**Foldable camera quadcopter: product brief**

**Who it is for**
- First-time flyers aged 14 and up, buying from a brand that sells only online.
- They want flight video on a phone, from an aircraft that fits a jacket pocket or small bag.

**Size and weight**
- Folded, rotors included: within 200 x 90 x 55 mm, to suit our small parcel.
- The listing will quote 93 g ready to fly. Aim for that; 120 g is the limit.

**Flight**
- 12 minutes of hover on a 3.7 V battery, drawing 13 W.
- Full thrust at least 1.5 times the weight, down to a half-empty battery.
- A blocked rotor must not burn anything out. An emergency stop cuts all four.

**Cameras and lights**
- Films ahead and straight down, one view at a time.
- The forward view can be set before a flight, from level to at least 40° down, and stays put.
- The pilot can tell the nose from the tail at dusk.

**Handling, shipping and returns**
- Unfolds without tools, and the arms stay open in flight.
- A 15 N sideways knock at a rotor, open or folded, breaks nothing.
- The customer can change a broken blade with one common hand tool.
- The battery comes out without tools and can't go in the wrong way up.
- It charges from any 5 V, 500 mA port through the micro-USB B lead already in our kits.

**Environment**
- Dry, calm weather or indoors, 5 to 40 °C, charging included.

**Volume, cost and maker**
- 200,000 a year.
- Factory cost with battery: 16 US dollars at most.
- The maker is a toy factory that moulds plastics and assembles by hand. Its tools open in one straight line, without slides, and nothing on its benches is larger than a small press.

# The design

**What 12 minutes asks of the rotors**

I start with the power. An 800 mAh cell gives 0.8 × 0.9 × 3.7 = 2.7 Wh if a tenth stays in it, so 12 minutes allows about 13 W. Video and control take some 2 W. That leaves just under 11 W for four motors.

At 102 g, which is what my parts add up to, each rotor lifts 0.25 N. A 112 mm rotor then needs 0.81 W in ideal hover, or about 1.4 W at the shaft if it is 60 per cent efficient. At 6,000 rpm that is 2.2 mN m. An 80 mm rotor would fold more easily, but hover power rises as the diameter falls: the total would reach about 17 W and the flight would end after 9 minutes. I take 112 mm.

The cost aim rules out brushless motors with their controllers, so I use brushed coreless motors, 7 x 16.5 mm, wound for 60,000 rpm at 3.7 V. They give 0.59 mN m per amp. Driving the rotor directly, one would need 3.7 A and waste 3.7² × 0.49 Ω = 6.7 W in its winding. An 11-tooth pinion on a 48-tooth crown gear gives 4.36 to 1. At 80 per cent efficiency that is 2.1 mN m per amp, which I rate at 1.9 after the motor's own friction. Hover therefore takes about 1.2 A a motor, at 2.3 V.

The half-empty cell sets the winding. It rests at about 3.8 V, and I allow 0.085 Ω for the cell, its protection and the connector. At 1.9 A a motor and 0.6 A for the rest, it gives 3.8 − 8.2 × 0.085 = 3.1 V. With 0.06 Ω in leads and switch, the motor then turns at (3.1 − 1.9 × 0.55 Ω) / 0.59 mV s = 3,480 rad/s, so the rotor makes 7,600 rpm. Thrust goes with the square of speed: (7,600 / 6,000)² = 1.6 times the weight. A 50,000 rpm winding would hover on the same power, but reach only 1.4 here.

A crown gear also lets the motor lie along the arm. An upright motor would hang below a pod that has to fold close to the body.

**Folding four long arms into 90 mm**

The rotors must clear the body by at least 5 mm. Arms 73 mm long in front and 71 mm behind do that. The hinges are only 73 mm apart along the body, so the folded arms lie beside each other over nearly their whole length. At one height, a 19 mm pod and the other arm's 11 mm knuckle would have to lie side by side outside the 32 mm waist: 32 + 2 × (19 + 11) = 92 mm at least, which is over the limit.

So I stack them. The front arms' tops are at 36.5 mm and the rear ones' at 14.5 mm. A rear hub ends at 24 mm and the front arm's underside is at 26 mm, so it passes with 2 mm to spare. The rear pair folds first, 117° forward; the front pair follows, 110° rearward. The front pods carry fixed 26 mm legs, which swing in behind the rear shoulders and need no hinge of their own. The tail stands on two feet of the belly.

**Hinges without slides in the mould**

Each arm turns on a 4 mm post through a knuckle 11.5 mm long. Standing on one shell alone, the post would be held at one end only, so half of it grows from the canopy and half from the shell below. A cone centres the halves and a 12 mm screw closes them. The bore is 4.15 mm, which lets an arm rock about 0.8° each way, or 1 mm at the rotor. Thrust takes up that play in flight.

A sprung finger with a wedge holds each arm open or folded. On an open arm it gives 14 to 18 mN m at its seat, against 4.7 from the drive at its current limit. It lets go at about 0.5 N on the rotor, so a knock in the folding direction folds the arm. A positive lock would pass that knock into the plastic. Solid stops take a push the other way. At the rear open stop, 15 N at the rotor becomes at least 15 × 71 / 7.3 = 146 N, so I raise that stop to the belly's rim and tie it to the side wall.

**Keeping a small gear in mesh**

The 1.5 mm steel shaft runs in two bronze bushes, one in the arm and one in its cover. Two dowels set the cover: one enters a hole, the other a slot pointing at it. Thrust holds the gear against the upper bush, so the 0.12 mm of end play can only open the mesh. The gears are acetal, which runs dry.

The polypropylene blades swing on hub pins, and their spin straightens them. In a collision they swing back. One screw frees the hub's upper plate and both blades.

**Body, cameras and pack**

At 200,000 a year moulding is the obvious process. ABS with walls of 1 to 1.2 mm serves shells, arms and covers; the lamp lenses are clear polycarbonate. Every moulding draws straight. Steps in the partings lean 3° so that the mould halves can shut on them, and the side grille's slots run out at the skirt's lower edge.

A servo for the forward camera would cost money and mass. The head turns on two trunnions instead, and O-rings squeezed at its sides hold the setting. One cap keeps the trunnions down, stops the tilt at level and at 50°, and carries the front arms' detent fingers. A second camera looks down through the belly, and a video board behind it sends one view at a time over Wi-Fi. Two white lamps mark the nose.

The pack slides in from the tail on two rails and latches with a tongue that is pinched to release. Two 0.9 mm keys underneath make it too tall for the bay when inverted. It carries its own protection, its USB socket and a 250 mA charger, so it charges outside the aircraft, in something over three hours.

Each motor's leads come up through a hole 4.1 mm from the hinge axis. Folding moves them about 8 mm, which a slack loop takes before they reach the flight board. A stalled motor would draw 3.7 / 0.49 = 7.6 A. On a fuller cell the board trims the duty, so that full throttle stays at 2 A a motor. It reads each motor's current, holds it to 2.4 A, and stops all four after 0.3 s there. The emergency stop is a radio command that does the same at once.

**Building and mending it**

Each arm is finished first: motor, shaft and gear, cover, then the lower hub pressed on against a feeler. Camera, cap, lights, belly and flight board go on the lower body. The arms are set on their posts from above, the leads are soldered, and the canopy closes everything with eight screws from below. Blades and pack come last. A motor can be reached under its arm's cover, but changing it means opening the canopy and unsoldering its leads.

**Check against the brief**

- Folded size: met, about 181 x 79 x 48 mm against 200 x 90 x 55 mm, with the blades along the arms.
- Weight: the 93 g aim is missed and the 120 g limit met. Body 34.5, camera 1.4, pack 23.6, arms 33.6 and propellers 8.8 make 102 g. A smaller cell could shed the 9 g but would end the flight too soon, so may the listing quote about 102 g?
- Hover: 3.5 A × 3.7 V = 13 W, and 0.8 × 0.9 / 3.5 gives 12.3 minutes. The margin is thin, and thinner at 5 °C, where the cell gives less; to be tested.
- Thrust: 1.6 times the weight on a half-empty cell that sags to 3.1 V, by calculation; to be tested. The winding is taken cold; its hot resistance must be worked in before release.
- Blocked rotor and emergency stop: provided for, to be tested.
- Cameras: both views and 50° of tilt where 40° is asked, met. The O-rings' grip is to be tested.
- Nose seen at dusk: to be tested.
- Arms stay open: the detents hold three times the drive's torque by calculation; to be tested. Creep of the bent ABS fingers has yet to be allowed for.
- 15 N knock: missed. A folded front arm should yield at its stop from about 11 N. The deck's stop and the arm's wall against it must be thickened to bear 15 / 11 = 1.4 times as much; by how much is to be worked out and tested, and it adds a little weight. The open stops are to be tested. The folded rear stop, which takes at least 15 × 71 / 9.5 = 112 N, the hinge posts and the shaft's 1.35 mm neck are still to be calculated.
- Unfolding by hand (0.5 N at the rotor), blade change (one cross-head screw), battery removal (a 3 N pinch) and keying (11.6 + 0.9 = 12.5 mm at an 11.8 mm bay): met.
- Charging: 250 mA is within the port's 500 mA. The micro-USB B socket isn't in the model yet, only its opening, and must be added.
- 5 to 40 °C: the charger works from 3 to 44 °C at the cell. In 40 °C air that leaves 4 K for its own (5 − 3.7) × 0.25 = 0.33 W, so its current may have to fall. The video board's regulator may reach 110 °C in still 45 °C air, close to its 125 °C limit. To be tested.
- Cost: not costed; I must price it against the 16 dollars before tooling. Brushed motors, hand tilt, fixed legs and moulds without slides serve it.
- Maker: moulds and press fits suit it, but the pack's lid is welded by ultrasound. Has the factory a bench welder?

The model that follows still has the weak fold stops. I won't release it for tooling until they are changed and proved; the listing's weight can be settled meanwhile.

design.py (build123d, millimetres) builds the pieces and their assembly, and ends with product, the parts list, where each made piece names the folder of its shop programs. Its other words: bodies: what moves as one, the first standing still; joins: how the copies of a body hold; joints: a tree, each at 0 in the pose drawn; stops: copies that meet at the end of a range; couples: gears, screws, belts and cables; followers: pushed along until they touch; cables: drawn only; order: each copy with the way it comes from, and how far; show: about six seconds of the product at work; limbs: a latch, tab or flap that bends as part of its piece; yearly: how many are made in a year; spec: the ratings, loads, sizes and flows of such a product; drives: what moves each axis; balances: it walks, flies, swims or balances. Part 1 of 3:

FILE: design.py
"""Folding camera quadcopter. The nose points to -y, its left side to +x; the origin lies on the floor amid the rotors."""
import functools
import math

from build123d import *


# ---- mouldings and screws
WALL, ROOF, DRAFT = 1.0, 1.2, 0.6
CORNER_R, JOINT_R = 0.5, 0.8  # inside corners: at the roots of walls, and where a rib joins a wall or a boss
SHUT_OFF, GATE_ROOM = 3, 0.6  # the lean of edges along which the halves of a mould shut on each other; the room for a gate's scar
SMALL, SMALL_PILOT, SMALL_CLEAR, SMALL_WELL, SMALL_BOSS = 1.4, 1.1, 1.6, 3.0, 3.0
LARGE, LARGE_PILOT, LARGE_CLEAR, LARGE_WELL, LARGE_BOSS = 1.7, 1.35, 1.9, 3.6, 3.6

# ---- skeleton: hinge, arm's length, its angle from abeam, its fold, height of its top
FRONT = dict(hinge=(18.5, -38.7), length=73, angle=-28, fold=110, top=36.5, root=(-10.5, -1.5))
REAR = dict(hinge=(21.5, 34.3), length=71, angle=33, fold=-117, top=14.5, root=(-5.5, 0.8))
ARMS = {"front": FRONT, "rear": REAR}
# corner: arm, side, the rotor's sense from above, the hub's angle
CORNERS = {"front left": ("front", 1, -1, 49), "front right": ("front", -1, 1, -57),
           "rear left": ("rear", 1, 1, -55), "rear right": ("rear", -1, -1, 47)}

# ---- arms: x outward from the rotor's axis, z from the arm's top
ARM_W, ARM_H, ARM_DRAFT, ARM_BEVEL = 9.6, 10.5, 1, 1.4
POD_R, POD_BLEND, KNUCKLE_R = 9.5, 14, 5.6
RIM = [(7.3, -0.9), (7.3, 2), (8.2, 2), (9.1, 0.7), (9.15, -1.6), (8, -1.6)]
POD_WINDOWS, POD_WINDOW = 6, [(3.3, 0.8, 0.5), (6.5, 2.1, 0.9)]
VENT_X, VENT_Y, VENT_L, VENT_W = (-13.5, -18.7, -23.9), 1.7, 2.7, 1.2
LUG = [(2, 9.1, 0), (13.5, 7.3, 3)]
LUG_TOP = {"front": -5, "rear": -3.5}
LUG_WELL, LUG_WELL_DEPTH = (9.8, 5.1), 1.4
STEP_X, STEP_SKEW, STEP_RUN = -54, 40, 2.8  # the front arm's top steps down toward its root
RISE_X, UNDERCUT_X = (-58, -52), (-61, -54.5)  # the rear arm's root is raised above and cut away below
COVER_SCREWS = {"front": (-31, -60), "rear": (-31, -49)}
COVER_T, COVER_PLAY, COVER_WELL_H = 1.1, 0.1, 1.3
DOWEL_AT, DOWEL_D, DOWEL_HOLE, DOWEL_SLOT = (-8.6, 3.1), 1.4, 1.46, 2  # a hole and a slot set the cover, and so the lower bush, under the upper one
ROOT_WALL_X, ROOT_WALL_Y = (-67, -52), {"front": 2.9, "rear": 2.6}  # the walls are thicker where the stops bear on them
POST_D, BORE_D, KNUCKLE_TUBE, KNUCKLE_L = 4.0, 4.15, 6, 11.5  # the play lets an arm rock 0.8 degrees each way; thrust holds it up
STUB_H, POST_CONE, POST_ROOT_R, LEAD_HOLE, LEAD_HOLE_AT = 5.5, (3.4, 0.5), 0.3, 1.9, 4.1  # the canopy's half of a post seats in a cone of the lower half
# A detent's nose is drawn that far into its groove. After play and draft 0.25 to 0.3 are left, and it climbs 0.5 more, at 3 N and 0.8 per cent of strain.
DETENT_PRELOAD = {"front": 0.37, "rear": 0.4}  # 14 to 18 mN m at the seat and 30 to 35 at the crest (0.5 N at the rotor), against the drive's 5
# Folding drags a front nose toward its finger's root, which presses it in harder, so it is blunter than a rear one.
NOSE_R, NOSE_HALF, DETENT_AT = 0.5, {"front": 55, "rear": 40}, {"front": 4.72, "rear": 4.62}  # its tip's radius, half angle and distance from the hinge
LEG_L, LEG_TOP, LEG_FOOT = 26, (10.7, 4.6, 11), (7, 3.6, 7.2)  # x, thickness, width
LEG_HEAD, LEG_HEAD_Z, LEG_NECK = (9.9, 12.3, 5.2), LUG_TOP["front"] - WALL - GATE_ROOM, 3.6  # the head bears on two pads, with its gate's scar between them

# ---- rotor drive
MOTOR_D, MOTOR_L, MOTOR_X, MOTOR_Z, MOTOR_SHAFT, MOTOR_SHAFT_L = 7, 16.5, -9.4, -5.25, 0.8, 3.8
MOTOR_PLAY = 0.4  # along the can, whose length varies by 0.2; the pinion is long enough for it
CRADLE_X, MOTOR_PAD, MOTOR_PAD_X = (-9.9, -21.3), (4, 4, 1), -16.5  # the pad is squeezed by 35 per cent
MODULE, PINION_TEETH, CROWN_TEETH, SHIFT, BACKLASH = 0.3, 11, 48, 0, 0.15
PINION_X, PINION_L, PINION_TIP, PINION_ROOT, PINION_BORE, PINION_FLANGE = -9.1, 3.35, 1.95, 1.28, 0.78, (4, 0.8)
CROWN_IN, CROWN_OUT, CROWN_TIP, CROWN_ROOT, CROWN_WEB = 7.1, 8.0, 1.45, 2.1, 0.8  # tip and root: below the pinion's axis
BUSH_D, BUSH_L, BUSH_FLANGE, BUSH_FLANGE_T, BUSH_BORE, BUSH_SEAT, BUSH_Z = 3, 1.5, 4, 0.5, 1.53, 2.97, (-8.95, -1.4)
# Thrust holds the crown gear against the upper bush, as drawn, so that end play can only open the mesh.
CROWN_HUB, CROWN_Z, CROWN_HOLES, END_PLAY = 3.2, (-8.15, BUSH_Z[1] - BUSH_FLANGE_T), 6, 0.12
# The gear is pressed down on to the collar, over a knurl of 1.56 that passes no bush. The hub is pressed on against a feeler fork as thick as
# the end play; its seat is knurled to 1.43, which passes through gear and bush. The knurls are drawn plain
SHAFT_D, SHAFT_Z, SHAFT_GRIP, COLLAR, COLLAR_IN = 1.5, (-ARM_H, 3), 1.48, (2.2, 0.4), 0.4
SEAT_D, SEAT_Z, SEAT_GRIP = 1.35, (0.15, 0.3), 1.33

# ---- propeller
PROP_R, PIVOT, HUB_L, HUB_W, HUB_BOSS = 56, 6.2, 21, 8.5, 4
HUB_Z = (BUSH_Z[1] + BUSH_L + END_PLAY, 3.9, 5.1, 7.2, 8.6, 9.5)  # boss, lower plate, blade gap, upper plate, ribs
PIN_D, PIN_IN, EYE_D, ROOT_W, ROOT_L, HUB_SEAT, HUB_FLOOR = 2.4, 0.6, 2.6, 7.4, 16.5, 8.1, 0.6
HUB_BORE_Z = SHAFT_Z[1] + 0.2  # the room over the shaft's end takes up the scatter of shaft, gear, bush and hub
# radius; leading edge y, z; trailing edge y, z; camber; thickness
BLADE = [(10.6, 3.4, 6.5, -3.4, 5.6, 0.1, 1.0), (13, 5.7, 6.7, -5.2, 3.9, 0.4, 1.0), (16, 7.1, 6.7, -7.0, 2.6, 0.7, 1.0),
         (19.5, 7.3, 6.6, -7.7, 2.2, 0.8, 1.0), (24, 6.9, 6.3, -7.4, 2.2, 0.8, 1.0), (32, 6.0, 5.9, -6.7, 2.4, 0.7, 0.95),
         (44, 4.6, 5.2, -5.7, 2.7, 0.5, 0.9), (PROP_R + 0.5, 3.2, 4.5, -4.7, 2.9, 0.35, 0.85)]
BLADE_SWING = (-105, 114)
# share of the chord and of the thickness: a round nose, and a back that runs out to the trailing edge
AEROFOIL = [(0.02, 0.36), (0.07, 0.66), (0.16, 0.9), (0.3, 1), (0.5, 0.98), (0.7, 0.93)]
BLADE_EDGE = [(1.2, 0.75), (0.5, 0.55), (0, 0.3)]  # distance from the trailing edge, and thickness; a longer taper won't fill

# ---- body
SEAM_Z, DECK_Z, SKIRT_Z, BELLY_Z, TAIL_Z, TAIL_Y, STEP_Y = 34, 25.8, 13, 7.8, 16, 43.4, 22.5
NOSE_Y, NOSE_ARC = -33, 35.6  # centre and radius of the nose in plan
ACROSS = (0, 0.33, 0.65, 0.86, 0.965)
# y, half width, and the heights at those shares of it
CROWN_ROWS = [(-71, 21.0, 35.7, 35.5, 36.4, 35.9, 34.6), (-65, 21.7, 38.2, 37.8, 38.3, 37.2, 35.3), (-57, 22.9, 41.3, 40.6, 40.1, 38.6, 36.5),
              (-46, 24.5, 44.6, 43.9, 42.3, 40.4, 38.2), (-33, 26.0, 46.9, 46.1, 43.9, 41.6, 39.3), (-18, 27, 47.7, 46.8, 44.2, 41.5, 39.0),
              (0, 27, 47.3, 46.3, 43.5, 40.6, 38.0), (22, 27, 46.0, 44.9, 42.0, 39.2, 36.8), (34, 27, 44.9, 43.7, 40.8, 38.2, 36.0),
              (46, 27, 42.9, 41.8, 39.2, 37.0, 35.2)]
JAW_ROWS = [(-71, 21.0, 33.2, 32.8, 31.0, 31.4, 33.0), (-65, 21.7, 30.6, 30.4, 29.5, 30.2, 32.2), (-57, 22.9, 24.8, 25.2, 26.2, 28.0, 31.0),
            (-51, 23.8, 22.0, 22.4, 23.6, 26.2, 30.0), (-44, 24.8, 20.6, 21.0, 22.2, 24.8, 29.2)]
WAIST = [(31, -80, 0), (31, -39, 0), (16.1, -15.5, 3), (16, 5, 30), (16.5, 20.5, 2.5), (13.9, 28, 4), (13.9, TAIL_Y, 3)]
WAIST_LEAN, CREASE_R, CREASE_IN = 4, 1.1, 0.4
LEDGE, LEDGE_Z = [(16.7, STEP_Y, 0), (17.7, TAIL_Y + 0.5, 1.5)], 29
SHOULDER, SHOULDER_Z, SHOULDER_R, SHOULDER_BLEND = [(27.8, 26.6, 3), (28, 37.4, 3), (12, 42.6, 0)], 24, 1.8, 1.5
SHOULDER_SEAM, FLANK_SEAM, SEAM_LINE = 18.5, [(-64, 35.7), (-30, 37.3)], 0.15  # the lines round the rear and along the front shoulders, and their depth
WINDOW_Y, WINDOW_Z = (-47.8, -14.8), 35.3  # the front arms swing in these
BUTTON_Y, BUTTON_R, BUTTON_SLOT, BUTTON_NECK, BUTTON_ROOT = -6.3, 3.7, 0.6, 3, 1.5
TAIL_VENT_Y, TAIL_VENT_X = 36, (-5.4, -1.8, 1.8, 5.4)
GRILLE_Y, GRILLE_PITCH, GRILLE_COUNT, GRILLE_Z = -4, 2, 11, (18.5, 21)
BAY_X, TAIL_X = 14.1, 15.3  # inside and outside of the battery bay's walls
DECK = [(19.4, -50, 0), (22, -41, 4), (22, -33, 4), (16.1, -19, 4), (16, STEP_Y - 0.1, 0), (TAIL_X, STEP_Y - 0.1, 0), (TAIL_X, TAIL_Y, 0)]
SKIRT = [(9, -37, 2), (15.4, -30, 4), (16, -16, 0), (15.9, STEP_Y - 0.1, 0)]
BAY = [(8.4, -35.8, 1), (14.2, -29.5, 3), (14.75, -16, 0), (14.7, 16, 0), (BAY_X, 17.3, 0), (BAY_X, 50, 0)]
CHIN, CHIN_Z, CHIN_DRAFT = [(10.2, -59.2, 2), (14.6, -55, 3), (14.6, -50.4, 2), (9.9, -47.8, 1), (9.7, -35.5, 0)], 15.8, SHUT_OFF
CHEEK_POCKET = [(9.3, -57.6, 0.7), (13, -54.2, 1.5), (13, -51.4, 1), (9.3, -49.4, 0.7)]
NOSE_SCREW, NOSE_SCREW_Z, TAIL_SCREW, TAIL_SCREW_Z, BELLY_SCREW = (17.6, -53), 33, (7.5, 29), 35, (9, -25.5)
FRONT_FINGER, FRONT_FINGER_T, FINGER_BRIDGE = (12.5, -53, -36.2, 32.3), (1.9, 1.3), 2.4  # face's x, root's and tip's y, top; thickness at root and tip
REAR_FINGER, REAR_FINGER_T = (15.8, 31.3, 40, 13.2), (1.15, 0.95)  # face's x, y, y, free edge's z
STOP_H, BELLY_IN, FOOT, PILLAR, BELLY_VENT_Y = 2.4, 4.2, (14, 35), (17.6, 23.6, 24.9), (-5, 14)
FOLD_STOP = [(12, 0.02), (20, 0.02), (20, 6), (18.4, 6), (18.4, 2), (13.6, 2), (13.6, 6), (12, 6)]  # along the folded front arm, and from its side
HINGE_LUG = [(14, 23.6, 0), (18, 23.6, 1), (20, 28.2, 2), (26.9, 29.6, 4.5), (26.9, 37, 3), (25.1, 39.6, 1), (25.1, 44.2, 1), (23.2, 46, 1.5), (18.6, 43.3, 0), (14, 43.3, 0)]
HINGE_LUG_T, OPEN_STOP = 3.5, [(4.2, 0, 0), (11, 0, 0), (11, 9, 0), (-0.3, 9, 0), (-2.4, 4.1, 0)]  # along the open rear arm, and from its side
STOP_CORE = (21.8, 43.3)  # a pin cores the stop out from below

# ---- lights
EYE_X, EYE, LENS, SPIGOT, BEZEL_T, BRIDGE = 15, (7.2, 4.3), (5.6, 3), (3.9, 2.5), 2, (32.5, 36.7)
LENS_FLAT = EYE_X + LENS[0] - GATE_ROOM  # where a lens is gated
BEZEL_R, BEZEL_GROOVE = 0.9, (16, 1.4, 0.35)
LED_Y = -61.3  # T-1 lamp, 3 mm

# ---- cameras
TILT_AT, TILT = (0, -55.5, 21), 50
HEAD_W, HEAD_H, HEAD_R, HEAD_FACE, HEAD_SEAM, HEAD_GAP = 14.6, 10.5, 2, -6.5, -2.2, 0.8
TRUNNION_D, TRUNNION_X, HEAD_PEG, HEAD_PIN, HEAD_WALL, STOP_FIN = 3, 9.1, 5.55, 1, 1.15, 6.92
SENSOR, SENSOR_T, BARREL_D, BARREL_L, GLASS_D = 8, 2.4, 7.4, 3.6, 6.4
NOTCH_Y, CAP_Z, CAP_SCREW, DOWN_CAMERA_Y = (-63, -47.8), 26.3, (6.8, -44), -27.5

# ---- boards and battery
PCB_T, PCB_R, TAPE, FOAM, FOAM_R = 0.8, 1, (16, 5, 0.5), (4, 4, 2), 0.5
FLIGHT, FLIGHT_Y, FLIGHT_Z, FLIGHT_SCREWS = (24, 50), -3, 29.8, [(7, -23.3), (-7, -23.3), (0, 18.8)]
SWITCH, SWITCH_Y, SWITCH_H, SWITCH_TRAVEL, SWITCH_GAP, BARO_AT = (4.5, 3.2), -8.5, 7, 0.25, 0.25, (-7.5, -7)
PAD_X, MOTOR_PADS, LAMP_PADS, RADIO_PAD = 10.6, {"front": (-16.4, -14), "rear": (22.6, 20.2)}, (-23.3, -21), (-10.6, 13)  # from the flight board's middle
LINK_Y, LINK_HOLE = -14.2, (-30.8, 6.6, 4)
VIDEO, VIDEO_Y, VIDEO_TAPE_Y = (22, 39), 0, (4.5, -14.5)
RIBBON_Y, LINK_PADS, AERIAL_PAD = (-3.9, -14.3), (9.9, (7.5, 9.5, 11.5)), (-8.6, 9)  # from the video board's middle
# 2 way blade battery connector, 5 mm pitch: the header hangs from the flight board, the socket sits in the pack's nose
HEADER, HEADER_Y, POLE_X, TAIL_D, TAIL_L, TAIL_HOLE = (9, 4, 13.1), -23.3, 2.5, 1.2, 1.5, 1.4
PRONG, PRONG_Z, SOCKET, SOCKET_Y, SOCKET_TAIL_Y = (0.6, 5.5, 3.4), 19.1, (9.5, 7, 5.5), -17.4, -15.4
PACK_W, PACK_Y, PACK_Z, PACK_NOSE, PACK_BEVEL, PACK_PAD = 27.8, (-21, 43), (13.05, 24.65), 0.7, 0.4, 0.1  # pads on the tail leave 0.1 of play at the latch
PACK_GATE_X = 11.4  # the scars of the gates lie on the nose, beside the end stops
RAIL_X, KEY_X, KEY_H = (11.15, 12.15), (12.45, 13.35), 0.9  # the pack runs on two rails; upside down, its keys strike the deck at the mouth
PACK_BOARD, PACK_BOARD_Y, PACK_BOARD_Z, USB_Y, USB_NOTCH = (25.2, 16), -11.8, 22.65, -12.6, (8.3, 3.2)
CELL_PADS, NTC_PADS = (1.7, 5.4), (-7.2, (6.1, 4.6))  # from the pack board's middle
CELL, CELL_Y, CELL_TAPE_Y = (25, 40, 8), 17, (25, 10)  # pouch cell 802540; its room is 25.7 wide and 9.1 high, for tolerance and swelling
NTC, NTC_Y = (3.6, 6, 0.5), 2.5  # film thermistor under the cell
TONGUE_W, TONGUE_Y, BARB_Y, BARB_H, GRIP = 18, (35, 51), (39.4, 42.2), 0.9, (1.5, 1.6)  # a pinch of 3 N frees the barb
TONGUE_LIFT, TONGUE_STOP = 9.5, 1.55  # its swing in degrees, and the lift at which the lid stops it


# ======== shapes that several pieces share
def rounded_polygon(corners):
    """A face through (x, y, corner radius)."""
    with BuildSketch() as plan:
        Polygon(*[c[:2] for c in corners], align=None)
        for x, y, r in corners:
            if r > 0:
                fillet(plan.vertices().sort_by_distance((x, y, 0))[0], r)
    face = plan.face()
    return face if face.normal_at().Z > 0 else -face


def inset_corners(corners, inset):
    """The corners of an anticlockwise polygon, moved in by inset."""
    out = []
    for a, b, c in zip(corners[-1:] + corners, corners, corners[1:] + corners[:1]):
        u, v = Vector(b[0] - a[0], b[1] - a[1]).normalized(), Vector(c[0] - b[0], c[1] - b[1]).normalized()
        move = Vector(-u.Y - v.Y, u.X + v.X) * (inset / (1 + u.dot(v)))
        out.append((b[0] + move.X, b[1] + move.Y, b[2] and max(b[2] - math.copysign(inset, u.cross(v).Z * inset), 0.4)))
    return out


def outline(half, inset=0.0):
    """A plan that is symmetric about x = 0, from the corners of its +x half, front to rear."""
    return rounded_polygon(inset_corners(half + [(-x, y, r) for x, y, r in half[::-1]], inset))


def slab(plan, root, tip, draft=DRAFT):
    """A plan drawn from height root to height tip, narrowing by the draft."""
    solid = Solid.extrude(Pos(0, 0, root) * plan, (0, 0, tip - root))
    walls = [face for face in solid.faces() if abs(face.normal_at().Z) < 0.5]
    return solid.draft(walls, Plane((0, 0, root), z_dir=(0, 0, tip - root)), draft) if draft else solid


def rib(x0, x1, y0, y1, root, tip, draft=DRAFT):
    return slab(rounded_polygon([(x0, y0, 0), (x1, y0, 0), (x1, y1, 0), (x0, y1, 0)]), root, tip, draft)


def block(x0, x1, y0, y1, z0, z1):
    return Solid.make_box(x1 - x0, y1 - y0, z1 - z0, Plane((x0, y0, z0)))


def peg(x, y, root, tip, d, draft=DRAFT):
    """A boss or a core pin: d across at its root."""
    h, base = abs(tip - root), Plane((x, y, root), x_dir=(0, 1, 0), z_dir=(0, 0, 1 if tip > root else -1))
    return Solid.make_cone(d / 2, d / 2 - h * math.tan(math.radians(draft)), h, base) if draft else Solid.make_cylinder(d / 2, h, base)


def level_edges(solid, z):
    """The edges that lie flat at that height."""
    return [e for e in solid.edges() if all(abs((e @ t).Z - z) < 0.001 for t in (0, 0.3, 1))]


def eased(room, z, r=CORNER_R):
    """A pocket with the edges of its floor, at height z, rounded."""
    return room.fillet(r, level_edges(room, z))


def coved(feature, z, r=CORNER_R):
    """A wall, rib or boss that stands on height z or hangs from it, with a cove round its root."""
    reach = 100
    ground = block(-reach, reach, -reach, reach, *sorted((z, z - math.copysign(WALL, feature.center().Z - z))))
    whole = (feature + ground).solid()
    return (whole.fillet(r, [e for e in level_edges(whole, z) if e.length < reach]) - ground).solid()


def root_edges(part, places, within):
    """The edges in which the bosses at these places meet a curved skin."""
    return [e for e in part.edges().filter_by(GeomType.BSPLINE) if any(all(math.dist(tuple(e @ t)[:2], at) < within for t in (0, 0.5, 1)) for at in places)]


def lead_in(x, y, mouth, way, d, size=0.3):
    """The chamfer at the mouth of a hole that runs up (way 1) or down."""
    return Solid.make_cone(d / 2 + size, d / 2 - 0.1, size + 0.1, Plane((x, y, mouth), x_dir=(0, 1, 0), z_dir=(0, 0, way)))


def pilot(x, y, mouth, end, d):
    """The cored hole of a tapping screw, with its lead-in."""
    return peg(x, y, mouth, end, d) + lead_in(x, y, mouth, 1 if end > mouth else -1, d, 0.25)


def across(points, half, plane=Plane.YZ):
    """A side view drawn out to both sides."""
    face = Face(Wire.make_polygon([plane.from_local_coords((a, b, -half)) for a, b in points]))
    return Solid.extrude(face, plane.z_dir * 2 * half)


def both(*solids):
    """Features of the left side, with their twins on the right."""
    return [twin for solid in solids for twin in (solid, solid.mirror(Plane.YZ))]


def row_at(rows, x):
    """A table's row at x, on smooth curves through its columns."""
    k = max(0, min(len(rows) - 2, sum(row[0] <= x for row in rows) - 1))
    rate = lambda i: [(v - u) / (rows[i + 1][0] - rows[i][0]) for u, v in zip(rows[i], rows[i + 1])]
    slope = lambda i: [(p + q) / 2 for p, q in zip(rate(max(i - 1, 0)), rate(min(i, len(rows) - 2)))]
    h = rows[k + 1][0] - rows[k][0]
    t = (x - rows[k][0]) / h
    return [(1 + 2 * t) * (1 - t) ** 2 * a + t * (1 - t) ** 2 * h * p + t * t * (3 - 2 * t) * b + t * t * (t - 1) * h * q
            for a, b, p, q in zip(rows[k], rows[k + 1], slope(k), slope(k + 1))]


def even(rows, count):
    """Rows at even steps, as a loft wants them."""
    return [row_at(rows, rows[0][0] + (rows[-1][0] - rows[0][0]) * k / (count - 1)) for k in range(count)]


def at_hinge(arm, folded=False):
    """The frame of a left arm at its hinge, x along the arm."""
    return Location((*arm["hinge"], 0), (0, 0, arm["angle"] + arm["fold"] * folded))


def wedge(kind, back, shallower=0.0):
    """The plan of a detent's nose or of its groove; x runs out from the hinge to back."""
    half = math.radians(NOSE_HALF[kind])
    apex = DETENT_AT[kind] + shallower + NOSE_R - NOSE_R / math.sin(half)
    return rounded_polygon([(apex, 0, NOSE_R), *[(back, s * (back - apex) * math.tan(half), 0) for s in (-1, 1)]])


def detent_nose(kind, face, root, tip):
    """The nose on a finger whose face lies at x = face. Its top is bevelled, for the arm that is pushed down past it."""
    (x, y), reach = ARMS[kind]["hinge"], DETENT_AT[kind]
    bevel = across([(reach - 0.1, tip - 0.7), (reach + 0.7, tip + 0.1), (reach - 0.1, tip + 0.1)], 3, Plane.XZ)
    return Location((x, y, 0), (0, 0, 180)) * (slab(wedge(kind, x - face + 0.2), root, tip) - bevel).solid()


def knuckle_ends(arm):
    """The heights at which a hinge's two half posts meet, and at which the canopy bears on its knuckle."""
    bottom = arm["top"] + arm["root"][0]
    return bottom - 0.2 + STUB_H, bottom + KNUCKLE_L + 0.15


def lower_post(arm):
    """The half post on which an arm is set, with its thrust ring, and the screw's way through it."""
    joint, hinge = knuckle_ends(arm)[0], arm["hinge"]
    post = [peg(*hinge, joint - STUB_H, joint - STUB_H + 0.15, KNUCKLE_TUBE, 0), coved(peg(*hinge, joint - STUB_H + 0.15, joint, POST_D), joint - STUB_H + 0.15, POST_ROOT_R)]
    return post, [peg(*hinge, joint - STUB_H - WALL, joint, LARGE_CLEAR, 0), lead_in(*hinge, joint, -1, LARGE_CLEAR, (POST_CONE[0] - LARGE_CLEAR) / 2)]


def upper_post(arm):
    """The canopy's half post. Its cone finds the arm's bore, and then centres on the lower half."""
    (joint, over), (d, depth) = knuckle_ends(arm), POST_CONE
    cone = Solid.make_cone(d / 2 - depth, d / 2 - depth + 10, 10, Plane((*arm["hinge"], joint - depth), x_dir=(0, 1, 0), z_dir=(0, 0, 1)))
    return (peg(*arm["hinge"], over, joint - 2 * depth, POST_D) & cone).solid()


def side_at(z):
    """Half the arm's width at that height."""
    return ARM_W / 2 - (z + ARM_H) * math.tan(math.radians(ARM_DRAFT))


# ======== body skins
def hull(rows, way, inset=0.0):
    """The canopy's crown (way 1) or the jaw (way -1), lofted through its rows and running on past the seam."""
    grid = [[Vector(f * w, y, z) for f, z in zip(ACROSS, heights)] + [Vector(w, y, SEAM_Z - 1.5 * way)] for y, w, *heights in even(rows, 2 * len(rows))]
    steps = [-27, -23, -19.5, -14.5, -7.3, 0, 7.3, 14.5, 19.5, 23, 27]
    sections = []
    for k, row in enumerate(grid):
        half = []
        for i, p in enumerate(row):
            along = grid[min(k + 1, len(grid) - 1)][i] - grid[max(k - 1, 0)][i]
            round_ = Vector(1, 0, 0) if i == 0 else Vector(0, 0, -way) if i == 5 else (row[i + 1] - p).normalized() + (p - row[i - 1]).normalized()
            normal = round_.cross(along).normalized() * way
            flat = Vector(normal.X, 0, normal.Z)
            half.append(p - flat * (inset / flat.dot(flat)))
        points = [Vector(-p.X, p.Y, p.Z) for p in half[:0:-1]] + half
        arch = Edge.make_spline(points, [Vector(0.05, 0, way), Vector(0.05, 0, -way)], parameters=steps, scale=False)
        far = [Vector(p.X * 1.03, p.Y, SEAM_Z - 16 * way) for p in (points[-1], points[0])]
        sections.append(Wire([arch, *Wire.make_polygon([points[-1], *far, points[0]], close=False).edges()]))
    return Solid.make_loft(sections)


def nose_limit(inset=0.0):
    """All that lies behind the nose's arc."""
    return peg(0, NOSE_Y, 5, 55, 2 * (NOSE_ARC - inset), 0) + block(-50, 50, NOSE_Y - 10, 60, 5, 55)


def shoulder_blend():
    """The cove between a rear shoulder and the ledge above it."""
    (x0, y0, _), (x1, y1, _) = LEDGE
    lean, r = (SHOULDER_Z - TAIL_Z) * math.tan(math.radians(1.5)), SHOULDER_BLEND
    along = Location((x0 - lean, y0, SHOULDER_Z), (0, 0, -math.degrees(math.atan2(x1 - x0, y1 - y0))))
    cove = block(-0.4, r - 0.2, 0, y1 - y0, -0.5, r - 0.2) - Solid.make_cylinder(r, y1 - y0, Plane((r - 0.06, 0, r - 0.04), z_dir=(0, 1, 0)))
    top = slab(rounded_polygon(inset_corners([(12, 23.3, 0)] + SHOULDER, SHOULDER_R)), SHOULDER_Z - 1, SHOULDER_Z + r, 2)
    return (along * cove & top).solid()


@functools.cache
def canopy_skin(inset=0.0):
    """The canopy as one solid. With an inset it is the room inside, which runs on below the rim."""
    under = 2 * bool(inset)
    with BuildPart() as skin:
        add(hull(CROWN_ROWS, 1, inset * ROOF / WALL))
        add(slab(outline(WAIST, inset - under * math.tan(math.radians(WAIST_LEAN))), DECK_Z - under, 50, WAIST_LEAN), mode=Mode.INTERSECT)
        if inset in (0, WALL):
            fillet([e for e in skin.edges() if e.bounding_box().min.Z > WINDOW_Z - inset and e.bounding_box().min.Y > WINDOW_Y[0]], CREASE_IN if inset else CREASE_R)
        add(nose_limit(inset), mode=Mode.INTERSECT)
        with BuildPart() as ledge:
            add(slab(outline([(x, y, r and r + 0.6 * inset) for x, y, r in LEDGE], inset), TAIL_Z - under, LEDGE_Z - inset, 1.5))
            if inset in (0, WALL):
                fillet(ledge.edges().group_by(Axis.Z)[-1], CREASE_IN if inset else 0.5)
        with BuildPart(mode=Mode.PRIVATE) as shoulder:
            add(slab(rounded_polygon(inset_corners([(12, 23.3, 0)] + SHOULDER, inset)), TAIL_Z - under, SHOULDER_Z - inset, 2))
            fillet([e for e in shoulder.edges().group_by(Axis.Z)[-1] if e.center().X > 15], SHOULDER_R - inset)
        add(both(shoulder.solid()))
        if not inset:
            add(both(shoulder_blend(), slab(rounded_polygon(inset_corners([(12, 23.3, 0)] + SHOULDER, -SEAM_LINE)), TAIL_Z, SHOULDER_SEAM, 2)))
    return skin.solid()


def under_canopy():
    """All that lies below the canopy's stepped rim."""
    front, rear = WINDOW_Y
    foot = rear + (WINDOW_Z - DECK_Z + 0.5) * math.tan(math.radians(SHUT_OFF))
    return across([(-90, 0), (-90, SEAM_Z), (front, SEAM_Z), (front + 0.3, WINDOW_Z), (rear, WINDOW_Z), (foot, DECK_Z - 0.5), (foot, 0)], 60)


def bay_mouth():
    """The opening that the canopy's ledge leaves for the battery bay."""
    return rib(-TAIL_X - 0.15, TAIL_X + 0.15, STEP_Y - 2, TAIL_Y + 20, DECK_Z, TAIL_Z - 1, -SHUT_OFF)


def crown_z(y):
    """The height of the canopy's ridge."""
    return row_at(CROWN_ROWS, y)[2]


def eye_prism(size, y0, y1, side=1):
    """An ellipse about a lamp's axis, from y0 to y1."""
    oval = Wire([Edge.make_ellipse(*size, Plane((side * EYE_X, y0, SEAM_Z), x_dir=(1, 0, 0), z_dir=(0, 1, 0)))])
    return Solid.extrude(Face(oval), (0, y1 - y0, 0))


def make_canopy():
    hinge_f, hinge_r = FRONT["hinge"], REAR["hinge"]
    (stub_f, over_f), (stub_r, over_r) = knuckle_ends(FRONT), knuckle_ends(REAR)
    plunger = FLIGHT_Z + PCB_T + SWITCH_H + SWITCH_GAP
    with BuildPart() as canopy:
        add(canopy_skin())
        add(under_canopy(), mode=Mode.SUBTRACT)
        add(canopy_skin(WALL), mode=Mode.SUBTRACT)
        # mouth of the battery bay, and seats of the bezel's spigots
        add(bay_mouth(), mode=Mode.SUBTRACT)
        add([eye_prism((SPIGOT[0] + 0.05, SPIGOT[1] + 0.05), -72, LED_Y, side) for side in (1, -1)], mode=Mode.SUBTRACT)
        # screw bosses, hinge posts and the button's plunger
        for x, y, tip, d in [(*hinge_f, over_f, POST_D), (*NOSE_SCREW, NOSE_SCREW_Z, LARGE_BOSS), (*TAIL_SCREW, TAIL_SCREW_Z, LARGE_BOSS)]:
            add(both(*(peg(x, y, tip, 50, d, -DRAFT) & canopy_skin(WALL / 2)).solids()))
        add((peg(0, SWITCH_Y, plunger, 50, 2, -1) & canopy_skin(WALL / 2)).solids())
        fillet(root_edges(canopy, [(s * x, y) for x, y in (NOSE_SCREW, TAIL_SCREW) for s in (1, -1)] + [(0, SWITCH_Y)], LARGE_BOSS), CREASE_IN)
        for (x, y), over in ((hinge_f, over_f), (hinge_r, over_r)):
            for fin in (rib(x - 2.8, x + 2.8, y - 0.45, y + 0.45, over, over + 12, -DRAFT), rib(x - 0.45, x + 0.45, y - 2.8, y + 2.8, over, over + 12, -DRAFT)):
                add(both(*(fin & canopy_skin(WALL / 2)).solids()))
        add(both(peg(*hinge_r, over_r, SHOULDER_Z - WALL / 2, POST_D, -DRAFT), upper_post(FRONT), upper_post(REAR)))
        for x, y, mouth, depth in [(*hinge_f, stub_f - POST_CONE[1], 6.8), (*hinge_r, stub_r - POST_CONE[1], 6.8), (*NOSE_SCREW, NOSE_SCREW_Z, 5), (*TAIL_SCREW, TAIL_SCREW_Z, 7)]:
            add(both(pilot(x, y, mouth, mouth + depth, LARGE_PILOT)), mode=Mode.SUBTRACT)
        # the seam line along the front shoulders is a step, so that it leaves the mould
        band = across([*FLANK_SEAM, *[(y, z + 2) for y, z in FLANK_SEAM[::-1]]], 6, Plane.YZ.offset(24.5))
        foot = (band & hull(CROWN_ROWS, 1, SEAM_LINE)).faces().sort_by(lambda face: face.normal_at().Z)[0]
        add(both(*(band - Solid.extrude(foot, (0, 0, 3))).solids()), mode=Mode.SUBTRACT)
        # the power button is a tongue of the roof, with a ring and bar sunk in it
        with BuildSketch(Plane.XY.offset(crown_z(BUTTON_Y) - 3)):
            for grow, mode in ((BUTTON_SLOT, Mode.ADD), (0, Mode.SUBTRACT)):
                with Locations((0, BUTTON_Y)):
                    Circle(BUTTON_R + grow, mode=mode)
                    Rectangle(BUTTON_NECK + 2 * grow, BUTTON_ROOT - BUTTON_Y + 1 - grow / BUTTON_SLOT, align=(Align.CENTER, Align.MIN), mode=mode)
        extrude(amount=5, mode=Mode.SUBTRACT)
        with BuildSketch(Plane.XY.offset(crown_z(BUTTON_Y) - 0.25)):
            with Locations((0, BUTTON_Y)):
                Circle(2.4)
                Circle(1.9, mode=Mode.SUBTRACT)
                Rectangle(1.8, 3, align=(Align.CENTER, Align.MIN), mode=Mode.SUBTRACT)
                Rectangle(0.5, 2.8, align=(Align.CENTER, Align.MIN))
        extrude(amount=2, mode=Mode.SUBTRACT)
        # tail vents: four slots behind a narrow one
        with BuildSketch(Plane.XY.offset(crown_z(TAIL_VENT_Y) - 4)):
            with Locations(*[(x, TAIL_VENT_Y + 0.9) for x in TAIL_VENT_X]):
                RectangleRounded(2.6, 1.7, 0.5)
            with Locations((0, TAIL_VENT_Y - 1.4)):
                SlotOverall(15.6, 0.8)
        extrude(amount=6, mode=Mode.SUBTRACT)
    return canopy.part


@functools.cache
def jaw_skin(inset=0.0):
    """The bowl under the nose; with an inset, the room inside."""
    with BuildPart() as jaw:
        add(hull(JAW_ROWS, -1, inset))
        add(nose_limit(inset), mode=Mode.INTERSECT)
        add(block(-40, 40, -80, -40, DECK_Z - WALL + inset, SEAM_Z + inset), mode=Mode.INTERSECT)
    return jaw.solid()


def chin():
    with BuildPart() as cup:
        add(slab(outline(CHIN), 29.5, CHIN_Z, CHIN_DRAFT))
        fillet(cup.edges().group_by(Axis.Z)[0], 0.9)
    return cup.solid()


def camera_notch():
    half = HEAD_W / 2 + HEAD_GAP
    grow = (SEAM_Z - TILT_AT[2]) * math.tan(math.radians(DRAFT))
    return slab(outline([(half + grow, NOTCH_Y[0] - grow, 0), (half + grow, NOTCH_Y[1] + grow, JOINT_R)]), SEAM_Z, CHIN_Z - 1)


def chin_pockets():
    """The hollows of the cheeks and the chin, the trunnions' slots and the ribbon's way, all open above."""
    floor, (_, y, z), slot = CHIN_Z + WALL, TILT_AT, TRUNNION_D / 2 + 0.1
    seat = Solid.make_cylinder(slot, 2.6, Plane((7, y, z), z_dir=(1, 0, 0))) + across([(y - slot, z), (y + slot, z), (y + slot + 0.15, 31), (y - slot - 0.15, 31)], 1.3, Plane.YZ.offset(8.3))
    throat = eased(slab(outline([(8, NOTCH_Y[1] + 1.1, 0.8), (7.9, -33, 0)]), 31, floor), floor) & block(-10, 10, -50, BAY[0][1] + 0.6, floor, 31)
    return [*both(eased(slab(rounded_polygon(CHEEK_POCKET), 31, floor), floor), *seat.solids()), throat.solid(), rib(-3.4, 3.4, -49, -45, 31, floor + 0.8)]


def bay_room():
    """The room under the deck. Its front wall leans, since the way from the chin opens in it."""
    under, front = DECK_Z - WALL, BAY[0][1] - 0.1
    lean = across([(front, SKIRT_Z), (front + (under - SKIRT_Z) * math.tan(math.radians(SHUT_OFF)), under), (front - 1, under), (front - 1, SKIRT_Z)], 20)
    return eased((slab(outline(BAY, -0.12), SKIRT_Z, under) - lean).solid(), under)


def make_lower_body():
    under = DECK_Z - WALL
    (face, ry0, ry1, rz), (root_t, tip_t) = REAR_FINGER, REAR_FINGER_T
    posts, post_holes = lower_post(FRONT)
    (header_w, header_l, header_h), header_front = HEADER, HEADER_Y - HEADER[1] / 2 - 0.1
    with BuildPart() as body:
        # jaw and chin; the jaw's ends stop the front arms when open
        add(jaw_skin())
        add(chin())
        add(jaw_skin(WALL), mode=Mode.SUBTRACT)
        # the tubes round the nose screws run into the jaw with a radius
        add(both(*(peg(*NOSE_SCREW, NOSE_SCREW_Z, 20, LARGE_WELL + 1.9, -DRAFT) & jaw_skin(WALL / 2)).solids()))
        fillet(root_edges(body, [(s * NOSE_SCREW[0], NOSE_SCREW[1]) for s in (1, -1)], LARGE_WELL), CREASE_IN)
        add(both(at_hinge(FRONT) * rib(-12, 30, -ARM_W / 2 - 0.17, 30, 40, DECK_Z - 0.5)), mode=Mode.SUBTRACT)
        add(block(-17, 17, -48, -30, DECK_Z - 0.5, 40), mode=Mode.SUBTRACT)
        add(both(block(15, 30, -46, -30, under - 0.1, DECK_Z)), mode=Mode.SUBTRACT)
        for buttress in (rib(4.2, 11, -ARM_W / 2 - 1.6, -ARM_W / 2 - 0.13, NOSE_SCREW_Z, 20, -DRAFT), rib(6.2, 8.4, -11.4, -ARM_W / 2 - 1, NOSE_SCREW_Z, 20, -DRAFT)):
            add(both(*(at_hinge(FRONT) * buttress & jaw_skin(WALL / 2)).solids()))
        # deck, and the skirts of the battery bay
        add(slab(outline(DECK), under, DECK_Z, 0))
        add([slab(outline(SKIRT), under, SKIRT_Z), rib(-TAIL_X, TAIL_X, STEP_Y - 2, TAIL_Y, under, SKIRT_Z)])
        # a cove runs round chin and skirts where the deck overhangs them
        for wall in (chin(), slab(outline(SKIRT), under, SKIRT_Z)):
            add((coved((wall & block(-20, 20, -70, DECK[3][1], 20, under)).solid(), under) & block(-20, 20, DECK[0][1], DECK[3][1] - 1, 20, under)).solids())
        add((coved(rib(-20, 20, SKIRT[0][1] + 0.09, -30, CHIN_Z, SKIRT_Z), CHIN_Z) & block(-8, 8, -40, BAY[0][1] - 0.5, CHIN_Z - 0.7, CHIN_Z)).solids())
        add(bay_room(), mode=Mode.SUBTRACT)
        add([*chin_pockets(), camera_notch()], mode=Mode.SUBTRACT)
        # grille of the sides, backed by the battery's guides
        for y0, y1 in ((GRILLE_Y - 1.5, GRILLE_Y + GRILLE_PITCH * GRILLE_COUNT), (-18, -16.8)):
            add(both(coved(rib(BAY_X, 15.3, y0, y1, under, SKIRT_Z), under)))
        for k in range(GRILLE_COUNT):
            y = GRILLE_Y + k * GRILLE_PITCH
            add(both(rib(BAY_X + 1.1, 17, y - 0.55, y + 0.55, SKIRT_Z, GRILLE_Z[0] + (GRILLE_Z[1] - GRILLE_Z[0]) * min(k / 5, 1))), mode=Mode.SUBTRACT)
        # the rear detents' fingers, the notches of the rear motors' leads, and the ribs that stiffen the deck between them
        add(both(rib(13, 17, ry0 - 2.6, ry1 + 1.6, SKIRT_Z, under), block(12.6, 17, ry0 - 2.5, ry0, under, DECK_Z)), mode=Mode.SUBTRACT)
        finger = [(face - tip_t, rz), (face, rz), (face - 0.14, DECK_Z), (face - 0.64 - root_t, DECK_Z), (face - 0.64 - root_t, under), (face - 0.14 - root_t, under - 0.5)]
        add(both(across(finger, (ry1 - ry0) / 2, Plane.XZ.offset(-(ry0 + ry1) / 2)), detent_nose("rear", face, rz, rz + 2.4)))
        add([rib(-TAIL_X - 0.1, TAIL_X + 0.1, y - 0.6, y + 0.6, DECK_Z, DECK_Z + 1.9) for y in (ry0 + 0.7, (ry0 + ry1) / 2, ry1 - 0.7)])
        # hinge posts, stops of the folded front arms, and lips that locate the canopy
        add(both(*posts, at_hinge(FRONT, True) * slab(rounded_polygon([(x, ARM_W / 2 + y, 0) for x, y in FOLD_STOP]), DECK_Z, DECK_Z + STOP_H), rib(13.8, 14.75, -12, 18, DECK_Z, DECK_Z + 1.5)))
        add(both(*post_holes), mode=Mode.SUBTRACT)
        # wells of the canopy's screws
        add(both(coved(peg(*TAIL_SCREW, TAIL_SCREW_Z, DECK_Z, LARGE_WELL + 1.9, -DRAFT), DECK_Z)))
        for at, top in ((NOSE_SCREW, NOSE_SCREW_Z), (TAIL_SCREW, TAIL_SCREW_Z)):
            add(both(peg(*at, top - WALL, under - 0.5, LARGE_WELL, -DRAFT), peg(*at, top - WALL, top, LARGE_CLEAR, 0)), mode=Mode.SUBTRACT)
        # bosses of the belly cover, camera cap and flight board; the battery's end stops
        end_stop = (peg(*BELLY_SCREW, SKIRT_Z, under, LARGE_BOSS, -DRAFT) + rib(BELLY_SCREW[0] - 0.6, BELLY_SCREW[0] + 0.6, BELLY_SCREW[1] + 1, PACK_Y[0], under, SKIRT_Z + 3)).solid()
        joint = [e for e in end_stop.edges() if abs((e % 0.5).Z) > 0.9 and 0 < e.center().Y - BELLY_SCREW[1] < 3 and abs(e.center().X - BELLY_SCREW[0]) > 0.2]
        end_stop = coved(end_stop.fillet(JOINT_R, joint), under) & block(0, 20, -40, PACK_Y[0], 0, under)
        add(both(end_stop.solid(), coved(peg(*CAP_SCREW, CAP_Z, CHIN_Z + WALL, SMALL_BOSS, -DRAFT), CHIN_Z + WALL, POST_ROOT_R),
                 coved(peg(FLIGHT[0] / 2 - 1.2, SWITCH_Y, FLIGHT_Z, DECK_Z, 1.8, -DRAFT), DECK_Z)))
        add([coved(peg(*at, FLIGHT_Z, DECK_Z, SMALL_BOSS, -DRAFT), DECK_Z) for at in FLIGHT_SCREWS])
        add(both(pilot(*BELLY_SCREW, SKIRT_Z, SKIRT_Z + 7, LARGE_PILOT), pilot(*CAP_SCREW, CAP_Z, CAP_Z - 5.5, SMALL_PILOT)), mode=Mode.SUBTRACT)
        add([pilot(*at, FLIGHT_Z, DECK_Z, SMALL_PILOT) for at in FLIGHT_SCREWS], mode=Mode.SUBTRACT)
        # the battery header's window holds it against the pack's pull, and a wall behind it against the push
        add([rib(-header_w / 2, header_w / 2, header_front - 1.2, header_front, under, FLIGHT_Z - header_h + 1),
             *both(rib(header_w / 2 - 1.2, header_w / 2, header_front - 2.8, header_front - 0.5, under, FLIGHT_Z - header_h + 3))])
        add([block(-header_w / 2 - 0.1, header_w / 2 + 0.1, header_front, header_front + header_l + 0.2, under, DECK_Z),
             block(-POLE_X - 0.8, POLE_X + 0.8, HEADER_Y, HEADER_Y + header_l / 2 + PRONG[1] + 0.4, under, DECK_Z)], mode=Mode.SUBTRACT)
        # the way of the video lead's plug, and seats of the bezel's spigots
        with BuildSketch(Plane.XY.offset(under)):
            with Locations((0, LINK_HOLE[0])):
                SlotOverall(*LINK_HOLE[1:])
        extrude(amount=WALL, mode=Mode.SUBTRACT)
        add([eye_prism((SPIGOT[0] + 0.05, SPIGOT[1] + 0.05), -72, LED_Y, side) for side in (1, -1)], mode=Mode.SUBTRACT)
    return body.part


def belly_skin(inset=0.0):
    """The belly cover as one solid: a bevelled pan ahead of the step, a narrower box behind it. With an inset it is the room inside.."""
    slope, half = BELLY_IN / (SKIRT_Z - BELLY_Z), SKIRT[:-1] + [(SKIRT[-1][0], 40, 0)]
    with BuildPart() as skin:
        for z in (BELLY_Z + inset, SKIRT_Z + inset):
            ring = inset_corners(half + [(-x, y, r) for x, y, r in half[::-1]], 0.12 + slope * (SKIRT_Z - z) + inset * math.hypot(1, slope))
            add(Pos(0, 0, z) * rounded_polygon([(x, min(y, STEP_Y + 2), r and 3) for x, y, r in ring]))
        loft(ruled=True)
        if inset:
            box = [(TAIL_X - 0.2 - inset, y, 0.7) for y in (STEP_Y - 0.6 + inset, TAIL_Y - inset + 0.05)]
            add(eased(slab(outline(box), SKIRT_Z + inset, BELLY_Z + inset), BELLY_Z + inset, CORNER_R * inset / WALL))
        else:
            add(block(-20, 20, STEP_Y - 0.1, 30, 0, 20), mode=Mode.SUBTRACT)
            add(rib(-TAIL_X + 0.05, TAIL_X - 0.05, STEP_Y - 0.6, TAIL_Y, BELLY_Z, SKIRT_Z))
    return skin.solid()


def open_stop():
    floor, beside = BELLY_Z + WALL, rounded_polygon([(x, side_at(REAR["root"][0]) + 0.03 + y, r) for x, y, r in OPEN_STOP])
    return (slab(rounded_polygon(HINGE_LUG), floor, SKIRT_Z) & at_hinge(REAR) * slab(beside, floor, SKIRT_Z) & block(BAY_X + 0.4, 40, 30, 60, 0, 20)).solid()

def make_belly_cover():
    floor, (hx, hy) = BELLY_Z + WALL, REAR["hinge"]
    side, (posts, post_holes) = side_at(REAR["root"][0]) + 0.02, lower_post(REAR)
    with BuildPart() as belly:
        add(belly_skin())
        add(belly_skin(WALL), mode=Mode.SUBTRACT)
        # lugs of the rear hinges with their posts, both stops and the pillar under the shoulder, and the feet
        lug = slab(rounded_polygon(HINGE_LUG), floor, floor - HINGE_LUG_T) - across([(20, BELLY_Z - 0.2), (27, BELLY_Z - 0.2), (31, 4), (20, 4)], 40)
        add(both(lug.solid(), *posts, open_stop(), at_hinge(REAR, True) * rib(5, 9.5, -side - 3.4, -side, floor, floor + STOP_H),
                 rib(TAIL_X + 0.1, *PILLAR, floor, TAIL_Z - 0.1)))
        add(both(peg(hx, hy, floor - HINGE_LUG_T, BELLY_Z, LARGE_WELL), peg(*STOP_CORE, floor - HINGE_LUG_T, SKIRT_Z - 1.5, 1.6), *post_holes), mode=Mode.SUBTRACT)
        with BuildPart(mode=Mode.PRIVATE) as foot:
            add(peg(*FOOT, BELLY_Z, 0, 3.6, 2))
            fillet(foot.edges().sort_by(Axis.Z)[0], 1)
        add(both(coved(foot.solid(), BELLY_Z)))
        # coves above and under the lugs' roots
        add(both((coved(rib(BAY_X + 0.3, TAIL_X - 0.05, HINGE_LUG[0][1], TAIL_Y - 1, BELLY_Z, SKIRT_Z), floor) & block(TAIL_X - 0.5, 20, PILLAR[2], 41, floor, SKIRT_Z - 1)).solid(),
                 (coved(rib(HINGE_LUG[0][0], 20, 20, 50, floor, floor - HINGE_LUG_T), BELLY_Z) & block(10, HINGE_LUG[0][0] + 0.3, 28, 43, BELLY_Z - 0.7, BELLY_Z)).solid()))
        # screw wells, the downward camera's tube, and the rails that bear the battery and locate the video board
        well, rail = peg(*BELLY_SCREW, SKIRT_Z + WALL, BELLY_Z, LARGE_WELL + 1.9, -DRAFT), rib(*RAIL_X, PACK_Y[0], TAIL_Y - 0.2, SKIRT_Z, BELLY_Z, -DRAFT)
        for feature in both(coved(well, floor), coved(rail, floor)):
            add((feature & (belly_skin(WALL / 2) + block(-13, 13, -30, 0, SKIRT_Z, SKIRT_Z + WALL))).solids())
        fillet([e for e in belly.edges() if e.length > 4 and 0 < abs(e.center().X) - RAIL_X[1] < 0.1 and floor + 0.6 < e.center().Z < SKIRT_Z - 1 and abs((e % 0.5).Y) > 0.9], CORNER_R)
        add(coved(peg(0, DOWN_CAMERA_Y, floor - 0.2, BELLY_Z + 0.2 + BARREL_L, BARREL_D + 2), floor))
        add([*both(peg(*BELLY_SCREW, SKIRT_Z - WALL, BELLY_Z, LARGE_WELL, -DRAFT), peg(*BELLY_SCREW, SKIRT_Z - WALL, SKIRT_Z, LARGE_CLEAR, 0)),
             peg(0, DOWN_CAMERA_Y, BELLY_Z, SKIRT_Z, BARREL_D + 0.1, -DRAFT)], mode=Mode.SUBTRACT)
        # sockets that centre the cover on the body's bosses, notches for the pack's keys, and the driver's way to the tail screws
        add(both(peg(*BELLY_SCREW, SKIRT_Z + WALL, SKIRT_Z, LARGE_BOSS + 0.15, 0), lead_in(*BELLY_SCREW, SKIRT_Z + WALL, -1, LARGE_BOSS + 0.15),
                 block(RAIL_X[1] + 0.05, KEY_X[1] + 0.4, TAIL_Y - 2, TAIL_Y, PACK_Z[0] - KEY_H - 0.3, SKIRT_Z), peg(*TAIL_SCREW, BELLY_Z, floor, LARGE_WELL + 0.4, 0)), mode=Mode.SUBTRACT)
        # vents under the video board and the battery
        with BuildSketch(Plane.XY.offset(BELLY_Z)):
            with Locations(*[(0, y) for y in BELLY_VENT_Y]):
                with GridLocations(3, 1, 5, 1):
                    SlotOverall(11, 1.3, rotation=90)
        extrude(amount=WALL, mode=Mode.SUBTRACT)
    return belly.part


# ======== lights
def nose_shell(inner, outer):
    """What lies between two radii of the nose's arc."""
    return peg(0, NOSE_Y, 25, 45, 2 * outer, 0) - peg(0, NOSE_Y, 25, 45, 2 * inner, 0)


def lamp_reflector(side, grow=0.0):
    with BuildPart() as cup:
        for ahead, inward, (wide, high) in ((2.2, 0, (1.6, 1.55)), (7, 0.8, (4.1, 2.6))):
            with BuildSketch(Plane.XZ.offset(ahead - LED_Y)):
                with Locations((side * (EYE_X - inward), SEAM_Z)):
                    Ellipse(wide + grow, high + grow)
        loft()
    return cup.solid()


def make_light_bezel():
    face = NOSE_ARC + BEZEL_T
    with BuildPart() as bezel:
        with BuildSketch(Plane.XZ.offset(55)) as goggles:
            with Locations((EYE_X, SEAM_Z), (-EYE_X, SEAM_Z)):
                Ellipse(*EYE)
            with Locations((0, sum(BRIDGE) / 2)):
                Rectangle(2 * EYE_X, BRIDGE[1] - BRIDGE[0])
            fillet([v for v in goggles.vertices() if abs(v.X) < EYE_X and min(abs(v.Y - z) for z in BRIDGE) < 0.01], 4)
        extrude(amount=20)
        add(nose_shell(NOSE_ARC + 0.02, face), mode=Mode.INTERSECT)
        fillet([e for e in bezel.edges() if all(abs(math.hypot((e @ t).X, (e @ t).Y - NOSE_Y) - face) < 0.01 for t in (0, 1))
                and e.geom_type != GeomType.LINE], BEZEL_R)
        # the channel along the bridge
        with BuildSketch(Plane.XZ.offset(60), mode=Mode.PRIVATE) as channel:
            with Locations((0, sum(BRIDGE) / 2)):
                SlotOverall(*BEZEL_GROOVE[:2])
        groove = Solid.extrude(channel.sketch.face(), (0, -15, 0)) & nose_shell(face - BEZEL_GROOVE[2], face + 1)
        add(groove.solids(), mode=Mode.SUBTRACT)
        for side in (1, -1):
            add((eye_prism(SPIGOT, -72, LED_Y, side) & peg(0, NOSE_Y, 25, 45, 2 * NOSE_ARC + 1, 0)).solids())
            add((eye_prism(LENS, -75, -55, side) & nose_shell(face - WALL, face + 1)).solids(), mode=Mode.SUBTRACT)
            add(lamp_reflector(side), mode=Mode.SUBTRACT)
            add(Solid.make_cylinder(1.53, 4, Plane((side * EYE_X, LED_Y, SEAM_Z), z_dir=(0, -1, 0))), mode=Mode.SUBTRACT)
    return bezel.part


def light_lens(side):
    with BuildPart() as lens:
        add(eye_prism((LENS[0] - 0.05, LENS[1] - 0.05), -75, -55, side))
        add(nose_shell(NOSE_ARC + BEZEL_T - WALL, NOSE_ARC + BEZEL_T), mode=Mode.INTERSECT)
        # a flat at the outer end keeps the gate's scar off the seat
        add(block(-LENS_FLAT, LENS_FLAT, -75, -55, 25, 45), mode=Mode.INTERSECT)
    return lens.part


def make_left_lens():
    return light_lens(1)


def make_right_lens():
    return light_lens(-1)


def make_led():
    with BuildPart() as led:
        Cylinder(1.5, 5.16, align=(Align.CENTER, Align.CENTER, Align.MIN))
        fillet(led.edges().sort_by(Axis.Z)[-1], 1.45)
        add([peg(0, 0, 0, 1, 3.8, 0), block(-0.25, 0.25, 1, 1.5, -4, 0), block(-0.25, 0.25, -1.5, -1, -4, 0)])
    return led.part


# ======== arms
def arm_plan(kind, inset=0.0):
    length = ARMS[kind]["length"]
    with BuildSketch() as plan:
        Rectangle(length, ARM_W - 2 * inset, align=(Align.MAX, Align.CENTER))
        Circle(POD_R - inset)
        with Locations((-length, 0)):
            Circle(KNUCKLE_R - 1.2 * inset)
        necks = [v for v in plan.vertices() if abs(v.Y) > 1]
        fillet([v for v in necks if v.X > -length / 2], POD_BLEND + inset)
        fillet([v for v in plan.vertices() if abs(v.Y) > 1 and -length < v.X < -length / 2], 3 + inset)
    return plan.face()


def lug_plan(inset=0.0):
    return rounded_polygon(inset_corners([(x, -y, r) for x, y, r in LUG] + LUG[::-1], inset))


def lug_seat(kind):
    """The height on which the heads of the pod's screws bear."""
    return LUG_TOP[kind] - LUG_WELL_DEPTH


def under_arm(kind, lift=0.0):
    """All that lies below the arm's lower edge, or below a line that much higher."""
    z, slant = ARMS[kind]["root"][0], 0.35 * lift
    edge = [(-120, z + lift), (UNDERCUT_X[0] + slant, z + lift), (UNDERCUT_X[1] + slant, -ARM_H + lift)] if z > -ARM_H else [(-120, z + lift)]
    return across(edge + [(60, -ARM_H + lift), (60, -60), (-120, -60)], 60, Plane.XZ)


@functools.cache
def arm_skin(kind, inset=0.0):
    """An arm as one solid; with an inset, the room inside."""
    root = ARMS[kind]["root"][1] - inset
    with BuildPart() as skin:
        add(slab(arm_plan(kind, inset), -ARM_H, -inset, ARM_DRAFT))
        chamfer(skin.edges().group_by(Axis.Z)[-1], ARM_BEVEL - 0.55 * inset)
        if kind == "front":
            ramp = across([(-40, root), (0, root), (2 * STEP_RUN, -root - 2 * inset), (-40, 5)], 30, Plane.XZ)
            add(Location((STEP_X + 0.25 * inset, 0, 0), (0, 0, -STEP_SKEW)) * ramp, mode=Mode.SUBTRACT)
        else:
            rise = across([(-90, root), (RISE_X[0], root), (RISE_X[1], -1.6 - inset), (RISE_X[1], -4), (-90, -4)], 30, Plane.XZ)
            add((slab(arm_plan(kind, inset), -ARM_H, 3, ARM_DRAFT) & rise).solids())
        with BuildPart() as lug:
            add(slab(lug_plan(inset), -ARM_H, LUG_TOP[kind] - inset, ARM_DRAFT))
            if not inset:
                fillet(lug.edges().group_by(Axis.Z)[-1], 0.5)
    return skin.solid()


def motor_room(play):
    """The pad presses the can into the arm's cradles; those of the cover only catch it in a crash."""
    return Solid.make_cylinder(MOTOR_D / 2 + play, MOTOR_L + MOTOR_PLAY, Plane((MOTOR_X, 0, MOTOR_Z), x_dir=(0, 0, 1), z_dir=(-1, 0, 0)))


def dowel(side):
    """A pin on the bulkhead that enters the cover."""
    with BuildPart() as pin:
        add(peg(DOWEL_AT[0], side * DOWEL_AT[1], 0.1 - ARM_H, -0.5, DOWEL_D, -0.5))
        chamfer(pin.edges().sort_by(Axis.Z)[0], 0.3)
    return pin.solid()


def detent_ways(kind):
    """The knuckle's two frames that face the body's middle: when the arm is open, and when it is folded."""
    arm = ARMS[kind]
    return [Location((-arm["length"], 0, 0), (0, 0, 180 - arm["angle"] - fold)) for fold in (0, arm["fold"])]
